**Hand-over after the visit to the mine-clearance training school**

The school teaches survey teams to search farmland. It wants a battery quadcopter that carries its metal-detector ring low over a field, reads the coils and maps what they find. It will take 10 a year.

**What the school already has, and we must fit**
- Detector ring: 300 g, five 100 mm coils on a 300 mm circle, seven-pin GX12 plug. It hangs 0.6 m or more below the aircraft on four cords, whose clips part at 20 N each.
- Packs: 11.1 V, 3,300 mAh, 136 x 45 x 24 mm, 286 g, XT60 plug.
- Propellers: 254 mm, 5 mm bore, hubs 6 to 8 mm thick, in both hands.
- Carrying cases: 400 x 400 x 260 mm inside. Propellers and ring travel separately.

**Targets**
- 1,000 W of installed motor power.
- At most 1.4 kg with the pack, without propellers and ring.
- Thrust at least 1.8 times the take-off weight with the ring on.
- 7 minutes of hover with the ring.
- Heading error from its own currents below 5 degrees in hover.
- Live picture ahead and down, and height above ground measured clear of the ring.
- Dry days, dust, up to 35 °C in the sun.
- No motor may turn until someone arms it at the aircraft. The pack must disconnect by hand. Set-up from a laptop must work with the pack out.

**Repairs**
Students will crash it. One damaged rotor corner must be changed within 30 minutes, with hand tools and no soldering. The school's workshop has a bandsaw, a small lathe and mill, and desktop printers with 220 mm square beds. It wants to remake broken structural parts itself.

**Our side**
We have the usual light-aircraft and instrument shop: machining, sheet work, composites, printing, and electronics assembly, with outside suppliers for moulding, castings, finishing and circuit boards.

# The design

## What the ring and the pack demand

Take-off mass is about 1.66 kg: 1.27 kg of aircraft, 0.09 kg of propellers and 0.30 kg of ring. That weighs 16.3 N. The load cases are:

- **Full thrust:** 8.5 N at each motor, 34 N in all, or 2.1 times the weight.
- **Snagged ring:** 20 N at one cord eye, where the clip parts: 20 / (2 x 2.75 x 5) = 0.7 MPa beside its hole.
- **Rough landing and student crashes:** something will break, so it should be one corner.

## Spacing four 254 mm discs on a frame for a 400 mm case

| Choice | Alternative | Why it loses |
|---|---|---|
| 450 mm motor diagonal | 400 mm diagonal | Discs pass 11 mm from the cover, against 36 mm |
| | 500 mm diagonal | About 391 mm across, some 4 mm a side in the case |
| Fixed arms | Folding arms | The outline is already 356 mm square; hinges add play and wear |
| Four loose arms between two bases | One-piece frame | 356 mm doesn't fit a 220 mm bed, and one crash scraps it all |
| Tray floor as landing foot | Legs | Four more pieces for the cords to catch on |
| Compass on a mast | Compass on the cover | See below |

At 450 mm, adjacent motors stand 318 mm apart, which leaves 64 mm between discs.

## Keeping the compass away from 20 A

Hover draws about 20 A: 4 x 14 A at full thrust x (16.3 / 34)^1.5 = 19 A, plus the electronics. The battery leads meet the power board 9 mm apart. Treated as a long pair, their field is 0.2 x 20 x 0.009 / r² in µT. At 60 mm, on the cover, that is 10 µT, half of the earth's horizontal field of about 20 µT. At 200 mm it is 0.9 µT, or 2.6 degrees. So the GPS and compass puck stands on a 156 mm carbon rod, 4 mm thick, in aluminium fittings.

## An arm that comes off with its motor and electronics

Each arm is 26 mm wide and 10 mm deep. Below, it has open pockets for the speed controller and its plug, and a duct for the phase wires. The weakest section outboard of the base is at the controller pocket, 136 mm out: 8.5 N x 89 mm = 756 N mm, and 756 x 6.2 / 1,270 = 3.7 MPa.

The lower base reaches out under each arm as a finger. A cone round the finger bolt centres the arm without play, and a second screw makes finger and arm one beam. Five M3 screws hold an arm. Its peg slots are open inward, so once the finger is sprung down off the cone, the arm draws out. The inserts stay in the upper base, and the plug is reached through a window in the finger.

The finger is 38 mm wide, which leaves 12 mm on each side of that window. At the arm's own 26 mm it would leave 6 mm and, I estimate, 17.5 MPa at full thrust, against about 18 MPa that PLA holds for long and less that ASA does. The wider finger draws some 15% more load, so it sees 17.5 x 1.15 x 6 / 12 = 10 MPa. Hover asks half of that. It still prints flat and springs off its cone. It needs a load test, done hot, when ASA holds less again.

## Motors, current and plugs

| Per rotor | Needed | Provided |
|---|---|---|
| Torque at 8.5 N thrust | 0.14 N m | 0.16 rated, 0.23 peak |
| Motor current | 14 A; 22 A peak | 30 A controller; plug 15 A, 30 A peak |
| Motor power | 250 W | 250 W, 920 rpm/V, direct drive |

Two 4 x 9 x 4 mm bearings carry each shaft. Four M3 x 10 screws pass a 6 mm web and engage the motor foot by 3.2 mm. Two rotors turn each way, with studs and nuts threaded so that propeller drag tightens them.

The main plug carries 56 A at full thrust and 88 A at peak; it is rated 60 A and 120 A. There is no main fuse, because a blown fuse would stop all four motors in the air.

## Keeping motor noise from the detector

The detector board has its own filtered supply and pulses the coils in turn. The power board lies in the bay between the arm roots. The flight controller sits above the detector board on silicone grommets.

The height sensor looks 30 degrees ahead. At 0.6 m down its beam lands 0.6 x tan 30 = 0.35 m in front of the sensor, about 200 mm clear of the ring.

## Making ten a year, and remaking them at the school

A mould for 40 arms a year isn't justified. Carbon plate would need separate housings for leads and controllers. Printing puts pockets, ducts and seats into the pieces. The largest, the lower base, is 189 mm square, or 197 mm with its brim.

| Piece | Material | Process and what it asks |
|---|---|---|
| Arms, two hands | ASA | Printed top down: flat motor seat, beads along the bending load |
| Lower and upper base | ASA | Printed flat, pegs and bosses upward |
| Cover | ASA | Printed on its rim, roof supported inside |
| Battery tray, plug holder | ASA | Printed on their undersides, bolt seats and ledges supported |
| Sensor bracket | ASA | Printed top down; the video transmitter is too warm for PLA |
| Propeller nuts, mast seat | 6061-T6 | Turned, tapped |
| Mast foot | 6061-T6 | Milled, reamed, tapped |
| Three boards | FR4 | Etched, placed, reflowed |

Motors, speed controllers, radios, camera, mast rod, puck, height sensor, plugs, inserts and screws are bought.

## Leads, assembly and service

The power board gets its heavy leads on the bench, and each loose arm its motor and controller. Nothing is soldered on the airframe. Then:

1. Power board onto the lower base; arms onto pegs and cones; plug them in.
2. Upper base onto its pilots.
3. From below: plug holder, sensor bracket, tray. The bracket's bolts end in the mast foot on the deck.
4. Boards, mast, puck and cover. The puck's lead leaves through a split grommet, so it is plugged in first.
5. The pack slides in from behind and a strap closes after it.

For a rear arm, take out the pack; a driver reaches the nose bolt through the tray floor. On a front arm, cut the tape band first.

## Verdict against the brief

Six changes that I ask for below are not in the model that follows yet, nor is their weight in the figures: the safety switch's block, the ring's release, a wider foot, arms stiffer sideways, a corner that breaks outside the lower base and screening against dust. All of them guard people, the aircraft or the repair time, so all hold up its release.

| Target | Verdict |
|---|---|
| Ring, pack, propellers | Fit met: four eyes and a GX12 socket; 48 x 24.3 mm opening for the 45 x 24 mm pack; 5.5 to 9 mm hubs clamp |
| Reading coils, mapping finds | Not shown: the boards are linked, but the mapping software is to be worked out, and detection tested with motors running |
| Case | Met: 356 x 356 x 231 mm in 400 x 400 x 260 mm |
| 1,000 W | Met: 4 x 250 W |
| 1.4 kg | To be weighed; estimate 1.27 kg |
| Thrust 1.8 times weight | To be tested; 2.1 calculated |
| 7 minutes | To be tested; 80% of 3.3 Ah / 20 A = 7.9 min |
| Heading 5 degrees | To be tested; 2.6 calculated |
| Picture, height clear of ring | Met with the ring hanging still: camera 45 degrees down, beam 0.2 m clear; swing to be tested |
| Arming, isolation, laptop set-up | Isolation and set-up met: hand plug, and USB that can't feed the motor rail. Arming missed: the lit safety switch is only an input to the flight controller and cuts no power itself, so it must also block the four motor signals in hardware until it is pressed, with no fault of its own able to block them again in flight. That circuit is to be worked out, and then tested |
| Corner in 30 minutes | To be timed; no soldering if a spare arm is kept ready with its motor and controller. But an upward blow strains the finger more than the arm (10 against 3.7 MPa at full thrust), so the lower base may break first: a weaker point in the arm, or a loose finger, is to be worked out |
| Remaking structural parts | Met for bed size and machines; ASA to be tried on the school's printers |
| 35 °C, sun, dust | Heat to be tested: dark pieces can pass 60 °C in such sun, where PLA would soften; ASA does so near 100 °C, some 40 °C higher. Dust to be tested; doubtful, so screening for the cover's open vents, the motors and the plugs is to be worked out first |

Trade-offs I accept, given the changes named in them:

- PLA under the motors could soften after minutes at full thrust, sooner in hot sun, so all printed pieces are ASA, though it is less stiff. How warm its motor seats get at full thrust in such sun is to be tested. Motors and plugs have no dust seals, which stays open.
- Hover is about 85 Hz (5,100 rpm), and I estimate the arms' sideways mode near it: 27 N/mm at the motor, in ASA and with the finger's help, and 90 g there make 87 Hz. Propellers must be balanced, and the arms stiffened sideways until that mode lies clear of hover; by how much is to be worked out.
- A ring caught squarely shares the pull over four clips, and spare thrust of about 21 N won't part them. The GX12 plug doesn't release either. Letting go of a caught ring is therefore missed: its cable needs a pull-off joint, and the cords a latch that the pilot can open. The pull that parts the joint, and how one latch drops four cords, are to be worked out.
- The landing foot is 48 mm wide. On rough ground the aircraft leans until an arm touches. Standing safely there is missed, so the foot must be wider; how wide, clear of the cords and of the driver's way to the frame bolts, is to be worked out.
- A steel set screw sits 7 mm below the puck's seat, so the compass is calibrated in place.

design.py (build123d, millimetres) builds the pieces and their assembly, and ends with product, the parts list, where each made piece names the folder of its shop programs. Its other words: bodies: what moves as one, the first standing still; joins: how the copies of a body hold; joints: a tree, each at 0 in the pose drawn; cables: drawn only; order: each copy with the way it comes from, and how far; show: about six seconds of the product at work; yearly: how many are made in a year; spec: the ratings, loads, sizes and flows of such a product; drives: what moves each axis; tools: tool points with their payload; balances: it walks, flies, swims or balances. Part 1 of 2:

FILE: design.py
"""Mine-detection quadcopter with a printed frame. The mast end (+y) is the front.

 The motors take 254 mm
propellers under their nuts. The ring, five 100 mm coils on a 300 mm circle, hangs 0.6 m or more under the tray's
four eyes, on cords with 20 N breakaway clips, and plugs into the socket under the nose."""

import functools
import math

from build123d import *


UP, DOWN = (Align.CENTER, Align.CENTER, Align.MIN), (Align.CENTER, Align.CENTER, Align.MAX)
SIDES = (1, -1)
ROTORS = {1: (1, 1), 2: (-1, -1), 3: (-1, 1), 4: (1, -1)}  # number: its quadrant; 1 and 2 turn anticlockwise

# ---- Layers
TRAY_H, LOWER_T, ARM_T, UPPER_T, COVER_H = 39, 4, 10, 8, 30
Z_LOWER = TRAY_H
Z_ARM = Z_LOWER + LOWER_T
Z_UPPER = Z_ARM + ARM_T
Z_COVER = Z_UPPER + UPPER_T

# ---- Fastenings
M3, M3_CLEAR, HEAD_ROOM, INSERT_D, INSERT_HOLE_L = 3, 3.4, 6.4, 4, 5.6
FRAME_CLEAR = 3.6  # ISO 273 coarse, for the bolts that pass several printed layers
BOLT_FLANGE_D, BOLT_FLANGE_T, BOLT_ROOM = 6.9, 0.6, 7.6  # ISO 7380-2; 0.25 N m presses the print with 15 MPa
SEMS_D, SEMS_T, SEMS_ROOM = 9, 0.8, 9.6  # ISO 10673 L; 0.3 N m presses the print with 9 MPa
FIT, PILOT_FIT, LEAD_IN = 0.3, 0.2, 0.5  # play a side between printed pieces, and round a metal piece that one locates; chamfer
PAD_W, PAD_T = 12, 0.8  # foam tape

# ---- Frame outline
MOTOR_R = 225  # centre to motor axis
ARM_W, ARM_REACH, ARM_CHAMFER = 26, 246, 1.2
FINGER_REACH, FINGER_W, FINGER_NECK_R, FINGER_BOLT_R = 126, 38, 9, 116  # wider than the arm, to make up for the plug's window
NOSE_W, NOSE_Y, NOSE_R, NECK_R, WAIST_R = 40, 80, 8, 12, 44
NOSE_GAP = 11  # cable way between the left and the right arm
BAY_W, BAY_L, BAY_R = 42, 84, 4
ROOT_BOLTS, NOSE_BOLT = ((30, 10), (30, 48)), (12.5, 70)
PEG_D, PEG_H, PEGS, PEG_SLOT_L = 4, 3, ((12.5, 55), (25, 5.5)), 14
FINGER_SCREW = (108, -7.5)  # along and across the arm; with the bolt it makes finger and arm one beam
FINGER_CONE_D, FINGER_CONE_TIP_D, FINGER_CONE_H = 7.4, 5.2, 1.8  # round the finger bolt: centres the arm without play
DIMPLE_D, DIMPLE_H = 6.6, 1.4  # over the finger bolt's insert
TAPE_FROM, TAPE_TO, TAPE_T = 71, 101, 0.3
PILOT_HOLE, PILOT_SLOT = 4.4, 1  # of two pilots far apart, the first stands in a slot that is so much longer toward the second
PILOT_D = PILOT_HOLE - 2 * FIT
DECK_PILOTS, DECK_POST_D = ((0, 74), (0, -74)), 6  # on the lower base, for the upper one
TRAY_PILOTS, HOLDER_PILOTS = ((30, 29), (-30, -29)), ((13, -76), (-13, -76))
DOWEL_D, DOWEL_L, DOWEL_SEAT, BRACKET_DOWELS = 3, 6, 3.1, ((15, 62), (-15, 62))  # bonded into the sensor bracket

# ---- Inside an arm: (along, across)
CHANNEL_W, CHANNEL_H, CHANNEL_END = 15, 5.8, 99
GROOVE_FROM, GROOVE_TO, GROOVE_SIDE = 112, 122, 7.9  # round the finger bolt
ESC_L, ESC_W, ESC_T, ESC_R, ESC_SEAT_Z = 28, 13, 4.6, 156, 3.8
POCKET_W, POCKET_FROM, POCKET_TO = 16, 134, 180
DUCT_W, DUCT_FLOOR, RISER = 5.6, 1, (202, 213)
MOTOR_WEB, RELIEF_D, RELIEF_H = 6, 8, 2
MR30_W, MR30_H, MR30_PITCH, MR30_PIN, MR30_WALL, MR30_KEY = 11.5, 5, 3.5, 2, 0.6, 1.4  # AMASS MR30
MR30_L, MR30_DEPTH, MR30_GRIP, MR30_R = 12, 6, 7, 82  # the mating face lies at MR30_R
PLUG_WINDOW = (40, 14)

# ---- Lower base: windows as (width, from y, to y)
LOWER_WINDOWS = ((19, -52, -18), (22, -12, 30), (20, 38, 51), (NOSE_GAP, 44, 57))
POWER_BOSS_D, POWER_BOSS_H = 8, 4
SWITCH_Y, SWITCH_TAB_T, SWITCH_D, SWITCH_L = -77, 6, 6.4, 9

# ---- Upper base: half outlines as (x, y, corner radius), from the rear
UPPER_PLAN = ((17.5, -78, 7), (22, -58.5, 10), (36.5, -54, 5), (36.5, 60, 5), (19.5, 62, 5), (19.5, 79, 8))
UPPER_POCKET = ((13, -64, 3), (25, -42, 3), (25, 55, 3))
UPPER_FLOOR = 2.4
UPPER_WINDOWS = ((33, -44, 34), (NOSE_GAP, 20, 53))  # over the power board's tall parts, and for the leads
STACK_PITCH, STACK_BOSS_D, STACK_BOSS_H = 45, 9, 9
POST_T, POST_W, POST_H = 6, 8, 9
MAST_RECESS = 1

# ---- Cover
COVER_W, COVER_WALL, COVER_FRONT, COVER_R = 66, 2, 59, 5.5
SHOULDER_TOP, SHOULDER_FOOT = -36, -56.5  # y of the leaning facets
CREASE_Y, CREASE_R, SNOUT_Y, SNOUT_H, SNOUT_R = -38, 20, -76.5, 11.5, 4
SNOUT_ROOT_W, SNOUT_TIP_W, SNOUT_CHEEK_R = 60, 32, 25
PANEL_W, PANEL_TIP_W, PANEL_FROM, PANEL_TO, PANEL_DEPTH = 31, 21, 21, 37, 0.5  # down the slope from the crease
RIBS_AT, RIB_L, RIB_W, RIB_H = (11.5, 16.5), 29, 1.6, 0.4  # down the slope from the crease
LUG_X, LUG_Y, LUG_L, LUG_T, LUG_H, LUG_SEAT = 36.4, 41.5, 15, 6, 9, 35
COVER_SCREW_Y, COVER_SCREW_Z = 39, 4.5
GPS_SLOT_X, GPS_SLOT_W, GPS_LEAD_Z, GPS_LEAD_D = -10, 5, 19.2, 3
LEAD_GROMMET_D, LEAD_GROMMET_LIP, LEAD_GROMMET_SLIT = 8, 1.5, 0.3
VENT_XS, VENT_W, VENT_H, VENT_Z = (-20, -2, 4, 10, 16, 22), 2.5, 14, 13
USB_WINDOW = (13, 10)  # for the largest micro-B overmould, 10.6 x 8.5
POST_X = COVER_W / 2 - COVER_WALL - FIT  # the posts' outer faces

# ---- Battery and tray
BATTERY_L, BATTERY_W, BATTERY_H, BATTERY_R = 136, 45, 24, 3
TRAY_W, TRAY_WALL, TRAY_FLOOR, TRAY_REAR, TRAY_CHAMFER, TRAY_CORNER = 52, 2, 3.6, -84, 2, 4
TRAY_STOP_H, TRAY_STOP_T, TRAY_STOP_R = 21, 3, 7
LINER_W, LINER_L, LINER_T = 40, 110, 1.5  # foam under the pack, which gives if that swells
BATTERY_REAR = TRAY_REAR - 1  # the pack stands proud, so that the strap presses it onto the stop
TRAY_FRONT = BATTERY_REAR + BATTERY_L + TRAY_STOP_T
Z_BATTERY = TRAY_FLOOR + LINER_T
LEDGE_W, LEDGE_FROM, LEDGE_TO = 6, -62, 40
FLANGE_X, FLANGE_L, FLANGE_T = 35, 107, 4
STRAP_W, STRAP_T, STRAP_Z, STRAP_LAP = 12, 1.2, 10.5, 44
STRAP_BAR_Y, STRAP_BAR_L, STRAP_SLOT = -66, 6, (3, STRAP_W + 1)
EYE_X, EYE_Y, EYE_Z, EYE_D, EYE_T = 30, 30, 20, 4.5, 5
GRIP_Y, GRIP_Z, GRIP_WINDOW = -45, 15, (20, 14)
DRIVER_HOLE = 6.5
HOLDER_L, HOLDER_H, HOLDER_FLOOR = 19, 9.6, 1.2
XT60_W, XT60_H, XT60_L, XT60_PITCH, XT60_PIN, XT60_KEY = 15.6, 8, 16, 7.2, 3.5, 2.4  # AMASS XT60
XT60_WALL, XT60_DEPTH, XT60_GRIP, XT60_CUP, XT60_STOP = 1, 7.5, 10, 4, 1.4
XT60_EARS, XT60_EAR_T, XT60_EAR_PITCH, XT60_EAR_HOLE, EAR_PILOT, EAR_PILOT_L = 27, 2.5, 21, 2.6, 1.8, 9  # XT60E-M panel socket
XT60_Y, XT60_Z = -90, Z_LOWER - HOLDER_H + HOLDER_FLOOR + XT60_H / 2  # the mating face
BALANCE_AT, BALANCE_PLUG = (14, -121), (11, 13, 4.5)

# ---- Sensor bracket under the front nose
BRACKET_T, BRACKET_W, BRACKET_REAR, MASK_Y, MASK_T, MASK_TOP_W = 4, 38, 58, 74, 4, 46
PORT_X, PORT_Z, PORT_R = 23.5, Z_LOWER - 15, 10  # nose down, the arms meet the ground before aerial, lens or height sensor
CAMERA_W, CAMERA_L, LENS_D, LENS_L, CAMERA_Y, CAMERA_Z, CAMERA_TILT = 19, 10, 12, 11, 90, Z_LOWER - 5, 45
CHEEK_T, CHEEK_R, CHEEK_ROOT_H, CAMERA_LEAD_D, CAMERA_LEAD_Z = 3, 5, 16, 6, Z_LOWER - 8
# the height sensor looks ahead: 0.6 m down, its 2 degree beam passes 200 in front of the coil ring, and the controller takes the range times the cosine
RANGER, RANGER_Y, RANGER_Z, RANGER_TILT, RANGER_SEAT_W = (15, 21, 8), 70, Z_LOWER - 19, 30, 16
RANGER_PLACE = Pos(0, RANGER_Y, RANGER_Z) * Rot(180 + RANGER_TILT, 0, 0)
VTX, SMA_D, SMA_L, SMA_NUT, SMA_NUT_T, AERIAL_D, AERIAL_L, AERIAL_BORE = (14, 16, 5), 6.35, 11, 8, 1.6, 9, 30, 6  # SMA 1/4-36
GX_THREAD, GX_FRONT, GX_BACK, GX_CUP, GX_FLANGE, GX_FLANGE_T, GX_INSIDE, GX_PC = 12, 7, 7.5, 3.5, 15, 1.5, 9.6, 5.4  # GX12
GX_NUT, GX_NUT_T = 14, 2.5

# ---- Boards and radios
BOARD_T, BOARD_R, BOARD_HOLE = 1.6, 3, 3.2
POWER_W, POWER_L, POWER_HOLE = 40, 82, (15.5, 36.5)
DETECTOR_W, DETECTOR_L, FLIGHT_W = 54, 62, 54
STANDOFF_L, GROMMET_HOLE, GROMMET_D, GROMMET_LIP = 12, 4, 6.5, 2
Z_POWER = Z_ARM + POWER_BOSS_H
Z_DETECTOR = Z_UPPER + STACK_BOSS_H
Z_FLIGHT = Z_DETECTOR + BOARD_T + STANDOFF_L + GROMMET_LIP
BATTERY_PAD, ESC_PLUS_PAD, ESC_MINUS_PAD, ESC_SIGNAL_PAD = (4.5, -25), (15.5, 10), (15.5, 21), (16, 15.5)
BATTERY_WIRE_HOLE, ESC_WIRE_HOLE = 4.4, 2.15
POWER_SOCKET_Y, POWER_SOCKETS = -37.5, {"flight": -4.5, "detector": 6.5}  # x of each
DETECTOR_REAR, DETECTOR_FRONT = {"supply": 6, "flight": 14}, {"coils": 3}
FLIGHT_REAR = {"receiver": -14, "power": -4, "switch": 5.5, "detector": 13.5}
FLIGHT_FRONT = {"gps": -13, "telemetry": -4, "video": 5, "ranger": 14}
RECEIVER, RECEIVER_AT, WIRE_AERIAL = (20, 13, 4), (0, -54), (29, 17)
RADIO, RADIO_AT, COIL_AERIAL = (16, 19, 5), (-16, 43), (4.5, 26)

# ---- Motor, a 2806.5 outrunner
BELL_D, BELL_FROM, BELL_TOP, BELL_RIM, BELL_EDGE = 33, 6, 16.5, 14, 1.5
SPOKES, SPOKE_W, WINDOW_R = 12, 1.6, (7.5, 14)
HUB_D, SEAT_Z, STUD_D, STUD_PITCH, STUD_L = 10, 19.5, 5, 0.8, 14
MOTOR_HOLES = ((8, 0), (-8, 0), (0, 9.5), (0, -9.5))  # 16 x 19 motor pattern
FOOT_D, FOOT_T, FOOT_SCALLOP = 25.6, 3.5, 5.5
TUBE_D, TUBE_STEP_D, TUBE_H = 11.5, 13, 13.5
STATOR_D, STACK_H, STACK_Z, TEETH, TOOTH_W, YOKE_D, SHOE_T, COIL_T = 28, 6.5, 6.5, 12, 2.4, 14.6, 0.9, 1.7
POLES, MAGNET_ARC, AIR_GAP, RING_T = 14, 21, 0.25, 0.8
SHAFT_D, BEARING_D, BEARING_W, BEARING_RACE, BEARING_ZS = 4, 9, 4, 5.6, (1.6, 9.5)  # bearing 684
CLIP_GROOVE, CLIP_D, CLIP_T, WASHER_T = 3.2, 7, 0.6, 0.5  # DIN 6799

# ---- Propeller nut
NUT_AF, NUT_HEX_H, NUT_H, NUT_CONE_D, NUT_TIP_R = 10, 5, 20, 9.6, 2
NUT_TURNED_D, NUT_CHAMFER = 12, 0.7  # the hexagon's corners
NUT_THREAD, NUT_BORE, NUT_TAP_DRILL, NUT_LEAD_IN = 9, 11, 4.2, 0.3
NUT_MARK_D, NUT_MARK_W = 10.4, 1  # the notch in the corners of a left-hand nut
PROP_HUB_H = 7.5  # the room left under the nut; it clamps hubs from 5.5 to 9 thick

# ---- Mast and GPS
MAST_D, MAST_L, MAST_Y, MAST_EDGE, MAST_PLAY = 4, 156, NOSE_BOLT[1], 0.4, 0.02
MAST_FOOT_W, MAST_FOOT_T, MAST_BOSS_W, MAST_BOSS_R, MAST_FOOT_H, MAST_FOOT_SCREW_Z = 10, 7, 12, 3, 15, 11
MAST_SEAT_D, MAST_SEAT_T, MAST_SEAT_R, MAST_STEM_D, MAST_SEAT_H, MAST_SEAT_SCREW_Z = 26, 2.5, 2, 10, 13, 4.5
PUCK_D, PUCK_H, PUCK_SEAM, PUCK_TOP_D, PUCK_FOOT_R, PUCK_WALL = 52, 14, 6, 32, 3, 1.2
Z_MAST = Z_COVER - MAST_RECESS
Z_PUCK = Z_MAST + MAST_L + PAD_T


def on_arm(along, across=0.0):
    """Plan position on the front right arm."""
    return (along - across) / math.sqrt(2), (along + across) / math.sqrt(2)


def fourfold(*points):
    """Plan positions of the front right quadrant, in all four."""
    return [(sx * x, sy * y) for x, y in points for sx, sy in ROTORS.values()]


def corners_at(vertices, x, y):
    return [v for v in vertices if math.hypot(abs(v.X) - x, abs(v.Y) - y) < 0.01]


ARM_AXES = Plane.XY.rotated((0, 0, 45))
STACK_HOLES = fourfold((STACK_PITCH / 2, STACK_PITCH / 2))
REAR_NOSE_BOLTS, MAST_BOLTS = ([(s * NOSE_BOLT[0], end * NOSE_BOLT[1]) for s in SIDES] for end in (-1, 1))
FRAME_BOLTS = [*fourfold(*ROOT_BOLTS), *REAR_NOSE_BOLTS]


def frame_outline(reach, width, neck):
    """The cross with its waists and two noses, for the arms and, with wider limbs, for the lower base."""
    crotch = width / math.sqrt(2)
    with BuildSketch() as outline:
        SlotOverall(2 * reach, width, rotation=45)
        SlotOverall(2 * reach, width, rotation=-45)
        fillet(corners_at(outline.vertices(), crotch, 0), WAIST_R)
        RectangleRounded(NOSE_W, 2 * NOSE_Y, NOSE_R)
        fillet(corners_at(outline.vertices(), NOSE_W / 2, NOSE_W / 2 + crotch), neck)
    return outline.sketch


def mirrored_plan(rows):
    with BuildSketch() as plan:
        Polygon(*[(x, y) for x, y, _ in rows], *[(-x, y) for x, y, _ in rows[::-1]], align=None)
        for x, y, radius in rows:
            fillet([v for v in plan.vertices() if math.hypot(abs(v.X) - x, v.Y - y) < 0.01], radius)
    return plan.sketch


def window_plan(rows):
    with BuildSketch() as plan:
        for width, start, end in rows:
            with Locations((0, (start + end) / 2)):
                RectangleRounded(width, end - start, 3)
    return plan.sketch


def peg(d):
    """Stands on z = 0, with a chamfered tip."""
    with BuildPart(mode=Mode.PRIVATE) as pin:
        Cylinder(d / 2, PEG_H, align=UP)
        chamfer(pin.edges().sort_by(Axis.Z)[-1], LEAD_IN)
    return pin.part


def entry(d, depth):
    """A hole that is entered from below, at z = 0, with its lead-in."""
    with BuildPart(mode=Mode.PRIVATE) as hole:
        Cylinder(d / 2, depth, align=UP)
        Cone(d / 2 + LEAD_IN, d / 2, LEAD_IN, align=UP)
    return hole.part


def slot_and_hole(pilots, depth):
    """Entered from below: the hole places a piece, and the slot squares it and takes up the prints' shrinkage."""
    slotted, plain = pilots
    turn = math.degrees(math.atan2(plain[1] - slotted[1], plain[0] - slotted[0]))
    with BuildPart(mode=Mode.PRIVATE) as seats:
        for width, height, taper in ((PILOT_HOLE, depth, 0), (PILOT_HOLE + 2 * LEAD_IN, LEAD_IN, 45)):
            with BuildSketch():
                with Locations(slotted):
                    SlotCenterToCenter(PILOT_SLOT, width, rotation=turn)
            extrude(amount=height, taper=taper)
        with Locations(plain):
            add(entry(PILOT_HOLE, depth))
    return seats.part


# ================================================================ Printed pieces


@functools.cache
def make_arm_a():
    """Front right and rear left. Its root is a quarter of the body's green layer."""
    motor = on_arm(MOTOR_R)
    with BuildPart() as arm:
        extrude(frame_outline(ARM_REACH, ARM_W, NECK_R), ARM_T)
        chamfer(arm.edges().group_by(Axis.Z)[-1], ARM_CHAMFER)
        with Locations((NOSE_GAP / 2, FIT, 0)):
            Box(ARM_REACH, ARM_REACH, ARM_T, align=Align.MIN, mode=Mode.INTERSECT)
        with BuildSketch():
            RectangleRounded(BAY_W, BAY_L, BAY_R)
        extrude(amount=ARM_T, mode=Mode.SUBTRACT)
        near, far, half, wide = GROOVE_SIDE - DUCT_W / 2, GROOVE_SIDE + DUCT_W / 2, CHANNEL_W / 2, POCKET_W / 2
        with BuildSketch(ARM_AXES):  # open below: channel for the plug, groove round the finger bolt, pocket for the speed controller
            Polygon((0, -half), (CHANNEL_END - 2, -half), (GROOVE_FROM, near), (GROOVE_TO, near), (POCKET_FROM + 2, -wide), (POCKET_TO, -wide), (POCKET_TO, wide),
                    (POCKET_FROM + 2, wide), (POCKET_FROM - 4, far), (CHANNEL_END + 2, far), (CHANNEL_END - 4, half), (0, half), align=None)
        extrude(amount=CHANNEL_H, mode=Mode.SUBTRACT)
        with BuildSketch(ARM_AXES.offset(ESC_SEAT_Z)):  # holds the controller off the roof and out into the propeller's wash
            with Locations((ESC_R, 0)):
                Rectangle(PAD_W, PAD_W)
        extrude(amount=CHANNEL_H - ESC_SEAT_Z)
        with BuildSketch(ARM_AXES.offset(DUCT_FLOOR)):  # duct for the phase wires
            with Locations((POCKET_TO, 0)):
                Rectangle(RISER[1] - POCKET_TO, DUCT_W, align=(Align.MIN, Align.CENTER))
        extrude(amount=CHANNEL_H - DUCT_FLOOR, mode=Mode.SUBTRACT)
        with BuildSketch(ARM_AXES.offset(DUCT_FLOOR)):  # the wires rise under the bell
            with Locations((sum(RISER) / 2, 0)):
                Rectangle(RISER[1] - RISER[0], DUCT_W)
        extrude(amount=ARM_T, mode=Mode.SUBTRACT)
        with Locations(motor):
            with Locations(*MOTOR_HOLES):
                Cylinder(M3_CLEAR / 2, ARM_T, align=UP, mode=Mode.SUBTRACT)
                Cylinder(SEMS_ROOM / 2, ARM_T - MOTOR_WEB, align=UP, mode=Mode.SUBTRACT)
            with Locations((0, 0, ARM_T)):
                Cylinder(RELIEF_D / 2, RELIEF_H, align=DOWN, mode=Mode.SUBTRACT)
        with Locations(*ROOT_BOLTS, NOSE_BOLT):
            add(entry(FRAME_CLEAR, ARM_T), mode=Mode.SUBTRACT)
        with Locations(on_arm(FINGER_BOLT_R)):
            Cylinder(INSERT_D / 2, ARM_T, align=UP, mode=Mode.SUBTRACT)
            taper = (FINGER_CONE_D - FINGER_CONE_TIP_D) / FINGER_CONE_H
            Cone(FINGER_CONE_D / 2, (FINGER_CONE_TIP_D - taper * FIT) / 2, FINGER_CONE_H + FIT, align=UP, mode=Mode.SUBTRACT)  # seat for the finger's cone
            with Locations((0, 0, ARM_T)):
                Cone(INSERT_D / 2, DIMPLE_D / 2, DIMPLE_H, align=DOWN, mode=Mode.SUBTRACT)
        with Locations(on_arm(*FINGER_SCREW)):
            Cylinder(INSERT_D / 2, INSERT_HOLE_L, align=UP, mode=Mode.SUBTRACT)
        with BuildSketch():  # open inward: with the finger sprung down off its cone, an unbolted arm draws out from between the bases
            back = on_arm(PEG_SLOT_L / 2)[0]
            with Locations(*[(x - back, y - back) for x, y in PEGS]):
                SlotCenterToCenter(PEG_SLOT_L, PEG_D + 2 * FIT, rotation=45)
        extrude(amount=PEG_H + 0.6, mode=Mode.SUBTRACT)
    return arm.part


def make_arm_b():
    """Front left and rear right."""
    with BuildPart() as arm:
        add(mirror(make_arm_a(), about=Plane.YZ, mode=Mode.PRIVATE))
    return arm.part


def make_lower_base():
    with BuildPart() as base:
        extrude(frame_outline(FINGER_REACH, FINGER_W, FINGER_NECK_R), LOWER_T)
        extrude(window_plan(LOWER_WINDOWS), LOWER_T, mode=Mode.SUBTRACT)
        with BuildSketch():  # each arm is plugged in and unplugged through these
            with PolarLocations(MR30_R, 4, start_angle=45):
                RectangleRounded(*PLUG_WINDOW, 3)
        extrude(amount=LOWER_T, mode=Mode.SUBTRACT)
        with Locations(*[(x, y, LOWER_T) for x, y in fourfold(*PEGS)]):
            add(peg(PEG_D))
        with Locations(*[(x, y, LOWER_T) for x, y in fourfold(on_arm(FINGER_BOLT_R))]):
            Cone(FINGER_CONE_D / 2, FINGER_CONE_TIP_D / 2, FINGER_CONE_H, align=UP)
        with Locations(*fourfold(on_arm(FINGER_BOLT_R), on_arm(*FINGER_SCREW))):
            Cylinder(M3_CLEAR / 2, LOWER_T + FINGER_CONE_H, align=UP, mode=Mode.SUBTRACT)
        with Locations(*FRAME_BOLTS, *MAST_BOLTS):
            add(entry(FRAME_CLEAR, LOWER_T), mode=Mode.SUBTRACT)
        add(slot_and_hole(TRAY_PILOTS, LOWER_T), mode=Mode.SUBTRACT)
        with Locations(*HOLDER_PILOTS):
            add(entry(PILOT_HOLE, LOWER_T), mode=Mode.SUBTRACT)
        with Locations(*BRACKET_DOWELS):
            add(entry(DOWEL_D + 2 * PILOT_FIT, LOWER_T), mode=Mode.SUBTRACT)
        with Locations(*[(x, y, LOWER_T + POWER_BOSS_H) for x, y in fourfold(POWER_HOLE)]):
            Cylinder(POWER_BOSS_D / 2, POWER_BOSS_H, align=DOWN)
            Cylinder(INSERT_D / 2, INSERT_HOLE_L, align=DOWN, mode=Mode.SUBTRACT)
        with BuildSketch(Plane.XZ.offset(-SWITCH_Y)):  # tab for the safety switch
            with Locations((0, LOWER_T)):
                Rectangle(NOSE_GAP - 2 * FIT, ARM_T - FIT, align=(Align.CENTER, Align.MIN))
            with Locations((0, LOWER_T + ARM_T / 2)):
                Circle(SWITCH_D / 2 + FIT, mode=Mode.SUBTRACT)
        extrude(amount=-SWITCH_TAB_T)
        with Locations((*DECK_PILOTS[0], LOWER_T)):
            Cylinder(DECK_POST_D / 2, ARM_T - FIT, align=UP)
        with Locations(*[(x, y, LOWER_T + ARM_T - FIT) for x, y in DECK_PILOTS]):
            add(peg(PILOT_D))
    return base.part


def make_upper_base():
    with BuildPart() as base:
        extrude(mirrored_plan(UPPER_PLAN), UPPER_T)
        extrude(mirrored_plan(UPPER_POCKET).moved(Pos(0, 0, UPPER_FLOOR)), UPPER_T, mode=Mode.SUBTRACT)
        extrude(window_plan(UPPER_WINDOWS), UPPER_FLOOR, mode=Mode.SUBTRACT)
        with Locations(*[(x, y, STACK_BOSS_H) for x, y in STACK_HOLES]):
            Cylinder(STACK_BOSS_D / 2, STACK_BOSS_H, align=DOWN)
            Cylinder(INSERT_D / 2, 7, align=DOWN, mode=Mode.SUBTRACT)
        with Locations(*[(x, y, UPPER_T) for x, y in fourfold((POST_X - POST_T / 2, COVER_SCREW_Y))]):  # posts for the cover
            Box(POST_T, POST_W, POST_H, align=UP)
        chamfer(base.edges().group_by(Axis.Z)[-1], 0.8)
        with Locations(*[(0, s * COVER_SCREW_Y, UPPER_T + COVER_SCREW_Z) for s in SIDES]):
            Cylinder(INSERT_D / 2, COVER_W, rotation=(0, 90, 0), mode=Mode.SUBTRACT)
        with Locations(*FRAME_BOLTS):  # for inserts, which stay when an arm is changed
            add(entry(INSERT_D, UPPER_T), mode=Mode.SUBTRACT)
        with Locations(*MAST_BOLTS):  # these go on into the mast's foot
            add(entry(M3_CLEAR, UPPER_T), mode=Mode.SUBTRACT)
        add(slot_and_hole(DECK_PILOTS, PEG_H + FIT), mode=Mode.SUBTRACT)
        with BuildSketch(Plane.XY.offset(UPPER_T)):  # locates the mast's foot
            with Locations((0, MAST_Y)):
                SlotCenterToCenter(2 * NOSE_BOLT[0], MAST_FOOT_W + 2 * PILOT_FIT)
        extrude(amount=-MAST_RECESS, mode=Mode.SUBTRACT)
    return base.part


SLOPE = math.atan2(COVER_H - SNOUT_H, CREASE_Y - SNOUT_Y)


def cover_body(wall):
    """The hood with its leaning shoulders, and the snout that slopes out of it; with a wall, the room inside."""
    top, root, tip = COVER_H - wall, SHOULDER_TOP + 12, SNOUT_Y + wall
    with BuildPart(mode=Mode.PRIVATE) as hood:
        with BuildSketch(Plane.YZ):
            Polygon((COVER_FRONT - wall, 0), (COVER_FRONT - wall, top), (SHOULDER_TOP + wall / 2, top), (SHOULDER_FOOT + 1.2 * wall, 0), align=None)
        extrude(amount=COVER_W / 2 - wall, both=True)
        fillet(hood.edges().filter_by(lambda e: e.center().Z > 1), COVER_R - wall)
    with BuildPart(mode=Mode.PRIVATE) as snout:
        with BuildSketch(Plane.YZ) as side:
            Polygon((root, 0), (root, top), (CREASE_Y + wall / 4, top), (tip, SNOUT_H - 0.6 * wall), (tip, 0), align=None)
            fillet(side.vertices().group_by(Axis.Y)[-1].sort_by(Axis.X)[0], CREASE_R - wall)
        extrude(amount=COVER_W / 2, both=True)
        wide, narrow = SNOUT_ROOT_W / 2 - wall, SNOUT_TIP_W / 2 - 0.75 * wall
        with BuildSketch() as plan:
            Polygon((wide, root), (-wide, root), (-wide, CREASE_Y + 1), (-narrow, tip), (narrow, tip), (wide, CREASE_Y + 1), align=None)
            fillet(plan.vertices().group_by(Axis.Y)[1], SNOUT_CHEEK_R - wall)
        extrude(amount=COVER_H, mode=Mode.INTERSECT)
        roof = [e for f in snout.faces() if f.normal_at().Z > 0.5 for e in f.edges() if e.center().Y < root - 1 and abs(e.center().X) > 1]
        end = snout.faces().sort_by(Axis.Y)[0].edges().filter_by(lambda e: e.center().Z > 1)
        fillet([*roof, *end], SNOUT_R - wall)
    return hood.part.fuse(snout.part)


def make_cover():
    outside, room = cover_body(0), cover_body(COVER_WALL)
    slope = Plane((0, CREASE_Y, COVER_H), x_dir=(1, 0, 0), z_dir=(0, -math.sin(SLOPE), math.cos(SLOPE)))
    with BuildPart() as cover:
        add(outside)
        with BuildSketch():
            with Locations(*fourfold((LUG_X - LUG_T / 2, LUG_Y))):
                RectangleRounded(LUG_T, LUG_L, 1.5)
        extrude(amount=LUG_H)
        add(room, mode=Mode.SUBTRACT)
        with BuildSketch(slope) as panel:
            Polygon((PANEL_W / 2, -PANEL_FROM), (-PANEL_W / 2, -PANEL_FROM), (-PANEL_TIP_W / 2, -PANEL_TO), (PANEL_TIP_W / 2, -PANEL_TO), align=None)
            fillet(panel.vertices(), 3)
        extrude(amount=-PANEL_DEPTH, mode=Mode.SUBTRACT)
        with BuildSketch(slope):
            with Locations(*[(0, -down) for down in RIBS_AT]):
                SlotOverall(RIB_L, RIB_W)
        extrude(amount=RIB_H, both=True)
        for s in SIDES:
            with BuildSketch(Plane.YZ.offset(s * LUG_SEAT)):
                with Locations(*[(t * COVER_SCREW_Y, COVER_SCREW_Z) for t in SIDES]):
                    Circle(HEAD_ROOM / 2)
            extrude(amount=s * (LUG_X - LUG_SEAT), mode=Mode.SUBTRACT)
        with Locations(*[(0, s * COVER_SCREW_Y, COVER_SCREW_Z) for s in SIDES]):
            Cylinder(M3_CLEAR / 2, 2 * LUG_X, rotation=(0, 90, 0), mode=Mode.SUBTRACT)
        with BuildSketch(Plane.XZ.offset(-COVER_FRONT)):  # vents, and a slot for the GPS lead
            with Locations(*[(x, VENT_Z) for x in VENT_XS]):
                SlotOverall(VENT_H, VENT_W, rotation=90)
            with Locations((GPS_SLOT_X, 0)):
                SlotCenterToCenter(2 * GPS_LEAD_Z, GPS_SLOT_W, rotation=90)
        extrude(amount=2 * COVER_WALL, mode=Mode.SUBTRACT)
        with BuildSketch(Plane.YZ.offset(COVER_W / 2)):  # for the flight controller's USB plug
            with Locations((0, Z_FLIGHT + BOARD_T + 1.2 - Z_COVER)):
                RectangleRounded(*USB_WINDOW, 2)
        extrude(amount=-2 * COVER_WALL, mode=Mode.SUBTRACT)
    return cover.part


def make_battery_tray():
    """Open behind, where the pack slides in. The aircraft lands on its closed floor. Above the pack stays a gap for leads and air."""
    seat, inner, side = TRAY_H - FLANGE_T, TRAY_W - 2 * TRAY_WALL, TRAY_W / 2
    foot, roof, eye_r = seat - (FLANGE_X - side), Z_BATTERY + BATTERY_H + FIT, FLANGE_X - EYE_X
    with BuildPart() as tray:
        with BuildSketch(Plane.XZ.offset(-TRAY_FRONT)) as section:
            Rectangle(TRAY_W, TRAY_H, align=(Align.CENTER, Align.MIN))
            chamfer(section.vertices().group_by(Axis.Y)[0], TRAY_CHAMFER)
        extrude(amount=TRAY_FRONT - TRAY_REAR)
        chamfer(tray.edges().filter_by(Axis.X).group_by(Axis.Y)[0].sort_by(Axis.Z)[-1], TRAY_CORNER)
        with BuildSketch(Plane.XZ):  # flanges for the frame bolts, which also stiffen the walls
            Polygon((FLANGE_X, TRAY_H), (-FLANGE_X, TRAY_H), (-FLANGE_X, seat), (-side, foot), (side, foot), (FLANGE_X, seat), align=None)
        extrude(amount=FLANGE_L / 2, both=True)
        for s in SIDES:
            with BuildSketch(Plane.XZ.offset(s * EYE_Y)) as lugs:  # eyes for the clips of the coil ring's cords
                knee = EYE_Z - eye_r * math.tan(math.pi / 8)
                toe = knee - (FLANGE_X - side)
                Polygon((FLANGE_X, seat), (-FLANGE_X, seat), (-FLANGE_X, knee), (-side, toe), (side, toe), (FLANGE_X, knee), align=None)
                fillet(lugs.vertices().group_by(Axis.Y)[1], eye_r)
                with Locations(*[(t * EYE_X, EYE_Z) for t in SIDES]):
                    Circle(EYE_D / 2, mode=Mode.SUBTRACT)
            extrude(amount=EYE_T / 2, both=True)
        with Locations((0, BATTERY_REAR, TRAY_FLOOR)):
            Box(inner, BATTERY_L, TRAY_H, align=(Align.CENTER, Align.MIN, Align.MIN), mode=Mode.SUBTRACT)
        chamfer(tray.edges().filter_by(lambda e: abs(e.center().Y - TRAY_REAR) < 0.01 and abs(e.center().Z - TRAY_FLOOR) < 0.01), 2 * LEAD_IN)
        with BuildSketch(Plane.XZ.offset(-TRAY_FRONT)):  # the leads to the nose pass over the front stop
            with Locations((0, TRAY_STOP_H)):
                RectangleRounded(inner, TRAY_H, TRAY_STOP_R, align=(Align.CENTER, Align.MIN))
        extrude(amount=TRAY_STOP_T, mode=Mode.SUBTRACT)
        with BuildSketch(Plane.XZ.offset(-LEDGE_TO)):  # ledges keep the pack down on its foam
            with Locations(*[(s * (inner - LEDGE_W) / 2, roof) for s in SIDES]):
                Rectangle(LEDGE_W, TRAY_WALL, align=(Align.CENTER, Align.MIN))
        extrude(amount=LEDGE_TO - LEDGE_FROM)
        with Locations(*fourfold(*ROOT_BOLTS)):
            Cylinder(FRAME_CLEAR / 2, TRAY_H, align=UP, mode=Mode.SUBTRACT)
        with BuildSketch():  # room for the heads, open outward
            with Locations(*fourfold(*[((x + FLANGE_X) / 2, y) for x, y in ROOT_BOLTS])):
                SlotCenterToCenter(FLANGE_X - ROOT_BOLTS[0][0], BOLT_ROOM)
        extrude(amount=seat, mode=Mode.SUBTRACT)
        with BuildSketch(Plane.YZ):  # a bar in each wall for the strap, and windows where finger and thumb push the pack out
            with Locations(*[(STRAP_BAR_Y + s * (STRAP_BAR_L + STRAP_SLOT[0]) / 2, STRAP_Z) for s in SIDES]):
                Rectangle(*STRAP_SLOT)
            with Locations((GRIP_Y, GRIP_Z)):
                RectangleRounded(*GRIP_WINDOW, 5)
        extrude(amount=FLANGE_X, both=True, mode=Mode.SUBTRACT)
        with Locations(*REAR_NOSE_BOLTS):  # a straight driver reaches the rear nose bolts
            Cylinder(DRIVER_HOLE / 2, TRAY_FLOOR, align=UP, mode=Mode.SUBTRACT)
        with Locations(*[(x, y, TRAY_H) for x, y in TRAY_PILOTS]):
            add(peg(PILOT_D))
    return tray.part


def make_plug_holder():
    """Carries the battery socket under the rear nose. Its pocket is open on top, so that it takes the socket with the leads on."""
    face = XT60_Y + XT60_EAR_T
    with BuildPart() as holder:
        with Locations((0, TRAY_REAR + HOLDER_L / 2)):
            Box(TRAY_W - 2 * TRAY_WALL - 2 * FIT, HOLDER_L, HOLDER_H, align=UP)
        chamfer(holder.edges().filter_by(Axis.X).group_by(Axis.Y)[0].sort_by(Axis.Z)[-1], TRAY_CORNER)
        with Locations((0, face)):  # seat for the socket's ears
            Box(XT60_EARS + 2, TRAY_REAR + TRAY_CORNER - face, HOLDER_H, align=(Align.CENTER, Align.MIN, Align.MIN))
        with BuildSketch(Plane.XY.offset(HOLDER_FLOOR)):
            with Locations((0, XT60_Y + XT60_L / 2)):
                Rectangle(XT60_W + 2 * FIT, XT60_L + 2 * FIT)
            with Locations((0, TRAY_REAR + HOLDER_L / 2)):  # the leads' way
                Rectangle(XT60_W - 2 * XT60_STOP, HOLDER_L)
        extrude(amount=HOLDER_H, mode=Mode.SUBTRACT)
        with Locations(*[Pos(s * XT60_EAR_PITCH / 2, face, HOLDER_FLOOR + XT60_H / 2) * Rot(-90, 0, 0) for s in SIDES]):
            Cylinder(EAR_PILOT / 2, EAR_PILOT_L, align=UP, mode=Mode.SUBTRACT)
        with Locations(*REAR_NOSE_BOLTS):
            Cylinder(FRAME_CLEAR / 2, HOLDER_H, align=UP, mode=Mode.SUBTRACT)
            Cylinder(BOLT_ROOM / 2, HOLDER_H - FLANGE_T, align=UP, mode=Mode.SUBTRACT)
        with Locations(*[(x, y, HOLDER_H) for x, y in HOLDER_PILOTS]):
            add(peg(PILOT_D))
    return holder.part


def make_sensor_bracket():
    """Carries camera, height sensor, video transmitter and coil socket; its top is z = 0"""
    port, pivot, spread, way = PORT_Z - Z_LOWER, CAMERA_Z - Z_LOWER, PORT_X + PORT_R, CAMERA_LEAD_Z - Z_LOWER
    front = MASK_Y + MASK_T
    seat = [(y, RANGER_Z - Z_LOWER + (y - RANGER_Y) * math.tan(math.radians(RANGER_TILT))) for y in (BRACKET_REAR + 3, front)]
    with BuildPart() as bracket:
        with BuildSketch(Plane.XZ.offset(-MASK_Y)) as mask:
            knee = MASK_TOP_W / 2 - spread
            Polygon((MASK_TOP_W / 2, 0), (-MASK_TOP_W / 2, 0), (-spread, knee), (-spread, port - PORT_R), (spread, port - PORT_R), (spread, knee), align=None)
            fillet([v for v in mask.vertices() if v.Y < 0], PORT_R)
            with Locations((PORT_X, port)):
                Circle(GX_THREAD / 2 + FIT, mode=Mode.SUBTRACT)
            with Locations((-PORT_X, port)):
                Circle(SMA_D / 2 + FIT, mode=Mode.SUBTRACT)
            Rectangle(RANGER_SEAT_W, PORT_R - port, align=(Align.CENTER, Align.MAX), mode=Mode.SUBTRACT)
        extrude(amount=-MASK_T)
        with BuildSketch():
            with Locations((0, (BRACKET_REAR + MASK_Y) / 2)):
                Rectangle(BRACKET_W, MASK_Y - BRACKET_REAR)
            with Locations(*MAST_BOLTS):
                Circle(M3_CLEAR / 2, mode=Mode.SUBTRACT)
        extrude(amount=-BRACKET_T)
        with BuildSketch(Plane.YZ):  # the height sensor's sloping seat, with a way across it for the camera's lead
            Polygon((front, 0), (seat[0][0], 0), *seat, align=None)
            with Locations((MASK_Y, -BRACKET_T)):
                Rectangle(1.5 * CAMERA_LEAD_D, CAMERA_LEAD_D + 1, align=Align.MAX, mode=Mode.SUBTRACT)
        extrude(amount=RANGER_SEAT_W / 2, both=True)
        with Locations((0, MASK_Y, way)):
            Cylinder(CAMERA_LEAD_D / 2, MASK_T, rotation=(-90, 0, 0), align=UP, mode=Mode.SUBTRACT)
        for s in SIDES:
            with BuildSketch(Plane.YZ.offset(s * CAMERA_W / 2)):
                Polygon((front, 0), (front, -CHEEK_ROOT_H), (CAMERA_Y, pivot - CHEEK_R), (CAMERA_Y, 0), align=None)
                with Locations((CAMERA_Y, pivot)):
                    Circle(CHEEK_R)
                    Circle(1.2, mode=Mode.SUBTRACT)
            extrude(amount=s * CHEEK_T)
        with Locations(*BRACKET_DOWELS):
            Cylinder(DOWEL_SEAT / 2, DOWEL_L / 2, align=DOWN, mode=Mode.SUBTRACT)
    return bracket.part


# ================================================================ Machined pieces


def nut_ogive():
    """(r, z) of the ogive's foot and of where it runs into the tip's ball, and the ogive's radius."""
    half, rise = NUT_CONE_D / 2, NUT_H - NUT_TIP_R - NUT_HEX_H - 1
    radius = (half**2 + rise**2 - NUT_TIP_R**2) / (2 * (half - NUT_TIP_R))
    share = radius / (radius - NUT_TIP_R)
    return (half, NUT_HEX_H + 1), ((radius - half) * (share - 1), NUT_HEX_H + 1 + rise * share), radius


def make_propeller_nut():
    foot, neck, radius = nut_ogive()
    with BuildPart() as nut:
        with BuildSketch(Plane.XZ):
            with BuildLine():
                Polyline((0, NUT_H), (0, 0), (foot[0], 0), (NUT_TURNED_D / 2, NUT_CHAMFER), (NUT_TURNED_D / 2, NUT_HEX_H - NUT_CHAMFER), (foot[0], NUT_HEX_H), foot)
                RadiusArc(foot, neck, -radius)
                RadiusArc(neck, (0, NUT_H), -NUT_TIP_R)
            make_face()
        revolve(axis=Axis.Z)
        with BuildSketch():
            RegularPolygon(NUT_AF / 2, 6, major_radius=False)
        extrude(amount=NUT_H, mode=Mode.INTERSECT)
        Cylinder(STUD_D / 2, NUT_THREAD, align=UP, mode=Mode.SUBTRACT)  # M5 propeller stud
        Cylinder(NUT_TAP_DRILL / 2, NUT_BORE, align=UP, mode=Mode.SUBTRACT)
        Cone(STUD_D / 2 + NUT_LEAD_IN, STUD_D / 2, NUT_LEAD_IN, align=UP, mode=Mode.SUBTRACT)
    return nut.part


def make_left_propeller_nut():
    """Tapped M5 left-hand for the clockwise rotors, and notched to say so"""
    blank = make_propeller_nut()
    with BuildPart() as nut:
        add(blank)
        with BuildSketch(Plane.XY.offset(NUT_HEX_H / 2)):
            Circle(NUT_TURNED_D)
            Circle(NUT_MARK_D / 2, mode=Mode.SUBTRACT)
        extrude(amount=NUT_MARK_W / 2, both=True, mode=Mode.SUBTRACT)
    return nut.part


def make_mast_foot():
    with BuildPart() as foot:
        with BuildSketch():
            SlotCenterToCenter(2 * NOSE_BOLT[0], MAST_FOOT_W)
        extrude(amount=MAST_FOOT_T)
        with BuildSketch():
            RectangleRounded(MAST_BOSS_W, MAST_FOOT_W, MAST_BOSS_R)
        extrude(amount=MAST_FOOT_H)
        Cylinder(MAST_D / 2, MAST_FOOT_H, align=UP, mode=Mode.SUBTRACT)  # 4 H7
        with Locations((0, 0, MAST_FOOT_H)):
            Cone(MAST_D / 2, MAST_D / 2 + MAST_EDGE, MAST_EDGE, align=DOWN, mode=Mode.SUBTRACT)
        with Locations(*[(s * NOSE_BOLT[0], 0) for s in SIDES]):
            Cylinder(M3 / 2, MAST_FOOT_T, align=UP, mode=Mode.SUBTRACT)
        with Locations((0, 0, MAST_FOOT_SCREW_Z)):
            Cylinder(M3 / 2, MAST_FOOT_W, rotation=(-90, 0, 0), align=UP, mode=Mode.SUBTRACT)
    return foot.part


def make_mast_seat():
    under = MAST_SEAT_H - MAST_SEAT_T
    with BuildPart() as seat:
        with BuildSketch(Plane.XZ) as profile:
            Polygon((MAST_D / 2, 0), (MAST_STEM_D / 2, 0), (MAST_STEM_D / 2, under), (MAST_SEAT_D / 2, under), (MAST_SEAT_D / 2, MAST_SEAT_H), (MAST_D / 2, MAST_SEAT_H), align=None)
            fillet(corners_at(profile.vertices(), MAST_STEM_D / 2, under), MAST_SEAT_R)
            chamfer([*profile.vertices().group_by(Axis.Y)[0], *profile.vertices().group_by(Axis.X)[-1]], MAST_EDGE)
        revolve(axis=Axis.Z)
        with Locations((0, 0, MAST_SEAT_SCREW_Z)):
            Cylinder(M3 / 2, MAST_STEM_D, rotation=(-90, 0, 0), align=UP, mode=Mode.SUBTRACT)
    return seat.part


# ================================================================ Boards


def bare_board(width, length, holes, hole):
    with BuildPart() as board:
        with BuildSketch():
            RectangleRounded(width, length, BOARD_R)
            with Locations(*holes):
                Circle(hole / 2, mode=Mode.SUBTRACT)
        extrude(amount=BOARD_T)
    return board.part


def make_power_board():
    with BuildPart() as board:
        add(bare_board(POWER_W, POWER_L, fourfold(POWER_HOLE), BOARD_HOLE))
        with Locations(*[(s * BATTERY_PAD[0], BATTERY_PAD[1]) for s in SIDES]):
            Cylinder(BATTERY_WIRE_HOLE / 2, BOARD_T, align=UP, mode=Mode.SUBTRACT)
        with Locations(*fourfold(ESC_PLUS_PAD, ESC_MINUS_PAD)):
            Cylinder(ESC_WIRE_HOLE / 2, BOARD_T, align=UP, mode=Mode.SUBTRACT)
    return board.part


def make_detector_board():
    return bare_board(DETECTOR_W, DETECTOR_L, STACK_HOLES, BOARD_HOLE)


def make_flight_controller():
    return bare_board(FLIGHT_W, FLIGHT_W, STACK_HOLES, GROMMET_HOLE)


# ================================================================ The motor's parts, all from its mounting face


def tube(outer, inner, start, height):
    with BuildPart() as ring:
        with BuildSketch(Plane.XY.offset(start)):
            Circle(outer / 2)
            if inner:
                Circle(inner / 2, mode=Mode.SUBTRACT)
        extrude(amount=height)
    return ring.part


def make_motor_base():
    with BuildPart() as base:
        with BuildSketch() as legs:
            Circle(FOOT_D / 2)
            with PolarLocations(FOOT_D / 2, 4, start_angle=45):
                Circle(FOOT_SCALLOP, mode=Mode.SUBTRACT)
            fillet(legs.vertices().filter_by(lambda v: min(abs(v.X), abs(v.Y)) > 1 and math.hypot(v.X, v.Y) > FOOT_D / 2 - 0.01), 1)
            with Locations(*MOTOR_HOLES):
                Circle(M3 / 2, mode=Mode.SUBTRACT)
        extrude(amount=FOOT_T)
        Cylinder(TUBE_D / 2, TUBE_H, align=UP)
        with Locations((0, 0, FOOT_T + 0.5)):
            Cylinder(TUBE_STEP_D / 2, STACK_Z - FOOT_T - 0.5, align=UP)
        Cylinder(BEARING_D / 2 - 0.5, TUBE_H, align=UP, mode=Mode.SUBTRACT)
        Cylinder(BEARING_D / 2, BEARING_ZS[0] + BEARING_W, align=UP, mode=Mode.SUBTRACT)
        with Locations((0, 0, BEARING_ZS[1])):
            Cylinder(BEARING_D / 2, BEARING_W, align=UP, mode=Mode.SUBTRACT)
    return base.part


@functools.cache
def make_motor_stator():
    with BuildPart() as stator:
        with BuildSketch(Plane.XY.offset(STACK_Z)):
            Circle(STATOR_D / 2)
            Circle(STATOR_D / 2 - SHOE_T, mode=Mode.SUBTRACT)
            with PolarLocations(STATOR_D / 2, TEETH):
                Rectangle(4 * SHOE_T, 1.4, mode=Mode.SUBTRACT)  # slot mouths
            with PolarLocations((STATOR_D - SHOE_T) / 4, TEETH, start_angle=180 / TEETH):
                Rectangle((STATOR_D - SHOE_T) / 2, TOOTH_W)
            Circle(YOKE_D / 2)
            Circle(TUBE_D / 2, mode=Mode.SUBTRACT)
        extrude(amount=STACK_H)
    return stator.part


def make_motor_windings():
    inner, outer, middle = YOKE_D / 2 + 0.3, STATOR_D / 2 - SHOE_T - 0.5, STACK_Z + STACK_H / 2
    with BuildPart(mode=Mode.PRIVATE) as coil:
        for radius in (inner, outer):
            width = 2 * radius * math.tan(math.pi / TEETH) - 0.4
            with BuildSketch(Plane.YZ.offset(radius)):
                with Locations((0, middle)):
                    RectangleRounded(width, STACK_H + 2 * COIL_T, 0.42 * width)
        loft(ruled=True)
        with Locations((0, 0, middle)):
            Box(STATOR_D, TOOTH_W, STACK_H, mode=Mode.SUBTRACT)
    with BuildPart() as windings:
        with PolarLocations(0, TEETH, start_angle=180 / TEETH):
            add(coil.part)
        with BuildSketch(Plane.XY.offset(STACK_Z - COIL_T + 0.4)):  # the wire that runs from coil to coil
            Circle(inner + 0.8)
            Circle(TUBE_STEP_D / 2 + 0.3, mode=Mode.SUBTRACT)
        extrude(amount=0.8)
    return windings.part

def make_motor_bell():
    web = BELL_TOP - BELL_EDGE
    with BuildPart() as bell:
        with BuildSketch(Plane.XZ):
            Polygon((SHAFT_D / 2, TUBE_H), (BEARING_RACE / 2, TUBE_H), (BEARING_RACE / 2, BELL_RIM), (HUB_D / 2, web), (WINDOW_R[1], web), (WINDOW_R[1] + 0.5, BELL_RIM),
                    (BELL_D / 2, BELL_RIM), (BELL_D / 2, web), (BELL_D / 2 - BELL_EDGE, BELL_TOP), (HUB_D / 2 + 0.5, BELL_TOP), (HUB_D / 2, BELL_TOP + 0.5),
                    (HUB_D / 2, SEAT_Z), (SHAFT_D / 2, SEAT_Z), align=None)
        revolve(axis=Axis.Z)
        with BuildSketch(Plane.XY.offset(BELL_RIM)) as windows:
            Circle(WINDOW_R[1])
            Circle(WINDOW_R[0], mode=Mode.SUBTRACT)
            with PolarLocations(BELL_D / 4, SPOKES):
                Rectangle(BELL_D / 2, SPOKE_W, mode=Mode.SUBTRACT)
            fillet(windows.vertices(), 1)
        extrude(amount=SEAT_Z, mode=Mode.SUBTRACT)
    return bell.part


def make_motor_ring():
    return tube(BELL_D, BELL_D - 2 * RING_T, BELL_FROM, BELL_RIM - BELL_FROM)


def make_motor_magnet():
    with BuildPart() as magnet:
        with BuildSketch(Plane.XZ):
            with Locations((STATOR_D / 2 + AIR_GAP, STACK_Z - 0.25)):
                Rectangle((BELL_D - STATOR_D) / 2 - RING_T - AIR_GAP, STACK_H + 0.5, align=Align.MIN)
        revolve(axis=Axis.Z, revolution_arc=MAGNET_ARC)
    return magnet.part


CLIP_Z = BEARING_ZS[0] - WASHER_T - CLIP_T


def make_motor_shaft():
    with BuildPart() as shaft:
        with Locations((0, 0, SEAT_Z)):
            Cylinder(SHAFT_D / 2, SEAT_Z + 0.4, align=DOWN)
            Cylinder(STUD_D / 2, STUD_L, align=UP)
        chamfer([*shaft.edges().group_by(Axis.Z)[0], *shaft.edges().group_by(Axis.Z)[-1]], 0.4)
        with BuildSketch(Plane.XY.offset(CLIP_Z - 0.05)):
            Circle(SHAFT_D)
            Circle(CLIP_GROOVE / 2, mode=Mode.SUBTRACT)
        extrude(amount=CLIP_T + 0.05, mode=Mode.SUBTRACT)
    return shaft.part


def make_left_motor_shaft():
    """Its stud is M5 left-hand"""
    return make_motor_shaft()


def make_motor_clip():
    with BuildPart() as clip:
        with BuildSketch(Plane.XY.offset(CLIP_Z)):
            Circle(CLIP_D / 2)
            Circle(CLIP_GROOVE / 2, mode=Mode.SUBTRACT)
            Rectangle(CLIP_D, 0.8 * CLIP_GROOVE, align=(Align.MIN, Align.CENTER), mode=Mode.SUBTRACT)
        extrude(amount=CLIP_T)
    return clip.part


def make_motor_washer():
    return tube(BEARING_RACE, SHAFT_D, CLIP_Z + CLIP_T, WASHER_T)


def make_motor_bearing_outer():
    return tube(BEARING_D, BEARING_RACE + 0.2, 0, BEARING_W)


def make_motor_bearing_inner():
    return tube(BEARING_RACE, SHAFT_D, 0, BEARING_W)


# ================================================================ Other bought units


def module(size, can):
    """A small board with a screening can or chip on it."""
    width, length, height = size
    with BuildPart() as unit:
        with BuildSketch():
            RectangleRounded(width, length, 1)
        extrude(amount=height / 2)
        with BuildSketch():
            RectangleRounded(can * width, can * length, 0.6)
        extrude(amount=height)
    return unit.part


def make_speed_controller():
    with BuildPart() as esc:
        Box(ESC_L, ESC_W, ESC_T - 1, align=UP)
        fillet(esc.edges().filter_by(Axis.X), 1.2)
        with GridLocations(5, 5, 3, 2):
            Box(3.6, 3.6, ESC_T, align=UP)  # six transistors under the sleeve
    return esc.part


def make_receiver():
    with BuildPart() as receiver:
        add(module(RECEIVER, 0.7))
        with Locations((1.5 - RECEIVER[0] / 2, RECEIVER[1] / 2 - 1.5, 0)):
            Cylinder(0.7, WIRE_AERIAL[1], align=UP)
            with Locations((-1, 0, WIRE_AERIAL[1])):
                Cylinder(1, WIRE_AERIAL[0], rotation=(0, 90, 0), align=UP)
    return receiver.part


def make_telemetry_radio():
    with BuildPart() as radio:
        add(module(RADIO, 0.8))
        with Locations((2.5 - RADIO[0] / 2, RADIO[1] / 2 - 2.5, 0)):
            Cylinder(COIL_AERIAL[0] / 2, COIL_AERIAL[1], align=UP)
        fillet(radio.edges().sort_by(Axis.Z)[-1], 1)
    return radio.part


def make_height_sensor():
    with BuildPart() as sensor:
        with BuildSketch():
            RectangleRounded(*RANGER[:2], 2)
        extrude(amount=RANGER[2])
        with Locations(*[(0, s * RANGER[1] / 5, RANGER[2]) for s in SIDES]):
            Cylinder(RANGER[1] / 6, 0.6, align=DOWN, mode=Mode.SUBTRACT)  # the lenses of sender and receiver
    return sensor.part


def make_video_transmitter():
    with BuildPart() as unit:
        with BuildSketch():
            RectangleRounded(*VTX[:2], 1.5)
        extrude(amount=-VTX[2])
        Cylinder(SMA_D / 2, SMA_L, align=UP)
    return unit.part


def make_video_aerial():
    with BuildPart() as aerial:
        Cylinder(AERIAL_D / 2, AERIAL_L, align=UP)
        fillet(aerial.edges().sort_by(Axis.Z)[-1], 3)
        Cylinder(SMA_D / 2, AERIAL_BORE, align=UP, mode=Mode.SUBTRACT)
    return aerial.part


def make_camera():
    with BuildPart() as camera:
        Box(CAMERA_W, CAMERA_W, CAMERA_L)
        fillet(camera.edges().filter_by(Axis.Z), 1.5)
        Cylinder(LENS_D / 2 - 1, CAMERA_L / 2 + LENS_L, align=UP)
        with Locations((0, 0, CAMERA_L / 2 + LENS_L)):
            Cylinder(LENS_D / 2, 4, align=DOWN)
            Cone(2.5, LENS_D / 2 - 1.5, 1, align=DOWN, mode=Mode.SUBTRACT)
        with Locations(*[Pos(s * CAMERA_W / 2) * Rot(0, s * 90, 0) for s in SIDES]):
            Cylinder(1, 4, align=DOWN, mode=Mode.SUBTRACT)
    return camera.part


def make_coil_socket():
    with BuildPart() as shell:
        with Locations((0, 0, -GX_BACK)):
            Cylinder(GX_THREAD / 2, GX_BACK + GX_FRONT, align=UP)
        chamfer(shell.edges().sort_by(Axis.Z)[-1], 0.4)
        Cylinder(GX_FLANGE / 2, GX_FLANGE_T, align=UP)
        with Locations((0, 0, 1)):
            Cylinder(GX_INSIDE / 2, GX_FRONT, align=UP, mode=Mode.SUBTRACT)
            with Locations((0, GX_INSIDE / 2)):
                Box(2.2, 1.2, GX_FRONT, align=UP, mode=Mode.SUBTRACT)  # the plug's key
        with BuildSketch(Plane.XY.offset(-GX_BACK - GX_CUP)):
            Circle(0.4)
            with PolarLocations(GX_PC / 2, 6):
                Circle(0.4)
        extrude(amount=GX_CUP + GX_BACK + GX_FRONT - 2)
    return shell.part


def make_panel_nut(across_flats, d, thickness):
    with BuildPart() as nut:
        with BuildSketch():
            RegularPolygon(across_flats / 2, 6, major_radius=False, rotation=30)
            Circle(d / 2, mode=Mode.SUBTRACT)
        extrude(amount=thickness)
    return nut.part


def make_safety_switch():
    with BuildPart() as switch:
        Cylinder(SWITCH_D / 2, SWITCH_L, align=DOWN)
        Cylinder(SWITCH_D / 2 + 1.1, 1, align=UP)
        Cylinder(SWITCH_D / 2 + 0.3, 3.5, align=UP)
        fillet(switch.edges().sort_by(Axis.Z)[-1], 1.2)
    return switch.part


def make_battery():
    with BuildPart() as pack:
        Box(BATTERY_W, BATTERY_L, BATTERY_H, align=(Align.CENTER, Align.MIN, Align.MIN))
        fillet(pack.edges(), BATTERY_R)
    return pack.part


def make_battery_liner():
    with BuildPart() as liner:
        with BuildSketch():
            RectangleRounded(LINER_W, LINER_L, 3, align=(Align.CENTER, Align.MAX))
        extrude(amount=LINER_T)
    return liner.part


def make_battery_strap():
    """Two tails, each looped round its bar in the tray's wall for good; they close on each other behind the pack."""
    bars = [(s * (TRAY_W - TRAY_WALL) / 2, STRAP_BAR_Y) for s in SIDES]
    length, under = STRAP_BAR_Y - BATTERY_REAR, (Align.CENTER, Align.MAX)
    with BuildPart() as strap:
        with BuildSketch() as plan:
            with Locations((0, STRAP_BAR_Y)):
                Rectangle(TRAY_W + 2 * STRAP_T, length + STRAP_T, align=under)
                fillet(plan.vertices().group_by(Axis.Y)[0], STRAP_T + 1)
                Rectangle(TRAY_W, length, align=under, mode=Mode.SUBTRACT)
            with Locations(*bars):
                RectangleRounded(TRAY_WALL + 2 * STRAP_T, STRAP_BAR_L + 2 * STRAP_T, STRAP_T)
                Rectangle(TRAY_WALL, STRAP_BAR_L, mode=Mode.SUBTRACT)
            with Locations((0, BATTERY_REAR)):
                Rectangle(STRAP_LAP, 2 * STRAP_T, align=under)  # hooks on loops
        extrude(amount=STRAP_W / 2, both=True)
    return strap.part


def keyed_section(width, height, key, inset=0.0):
    """Of the AMASS plugs: the chamfered end, at +x, is minus, and the square end is plus."""
    with BuildSketch() as section:
        Rectangle(width - 2 * inset, height - 2 * inset)
        chamfer(section.vertices().group_by(Axis.X)[-1], key - 0.6 * inset)
    return section.sketch


XT60_SECTION, XT60_POLES = (XT60_W, XT60_H, XT60_KEY), [(s * XT60_PITCH / 2, 0) for s in SIDES]
MR30_SECTION, MR30_POLES = (MR30_W, MR30_H, MR30_KEY), [(k * MR30_PITCH, 0) for k in (-1, 0, 1)]


def make_battery_socket():
    """The mating face is z = 0, and the plug comes from +z."""
    with BuildPart() as socket:
        with BuildSketch():
            RectangleRounded(XT60_EARS, XT60_H, 2.5)
            with Locations(*[(s * XT60_EAR_PITCH / 2, 0) for s in SIDES]):
                Circle(XT60_EAR_HOLE / 2, mode=Mode.SUBTRACT)
        extrude(amount=-XT60_EAR_T)
        extrude(keyed_section(*XT60_SECTION), -XT60_L)
        extrude(keyed_section(*XT60_SECTION, XT60_WALL), -XT60_DEPTH, mode=Mode.SUBTRACT)
        with Locations(*[(x, y, -1) for x, y in XT60_POLES]):
            Cylinder(XT60_PIN / 2, XT60_L + XT60_CUP - 1, align=DOWN)
    return socket.part
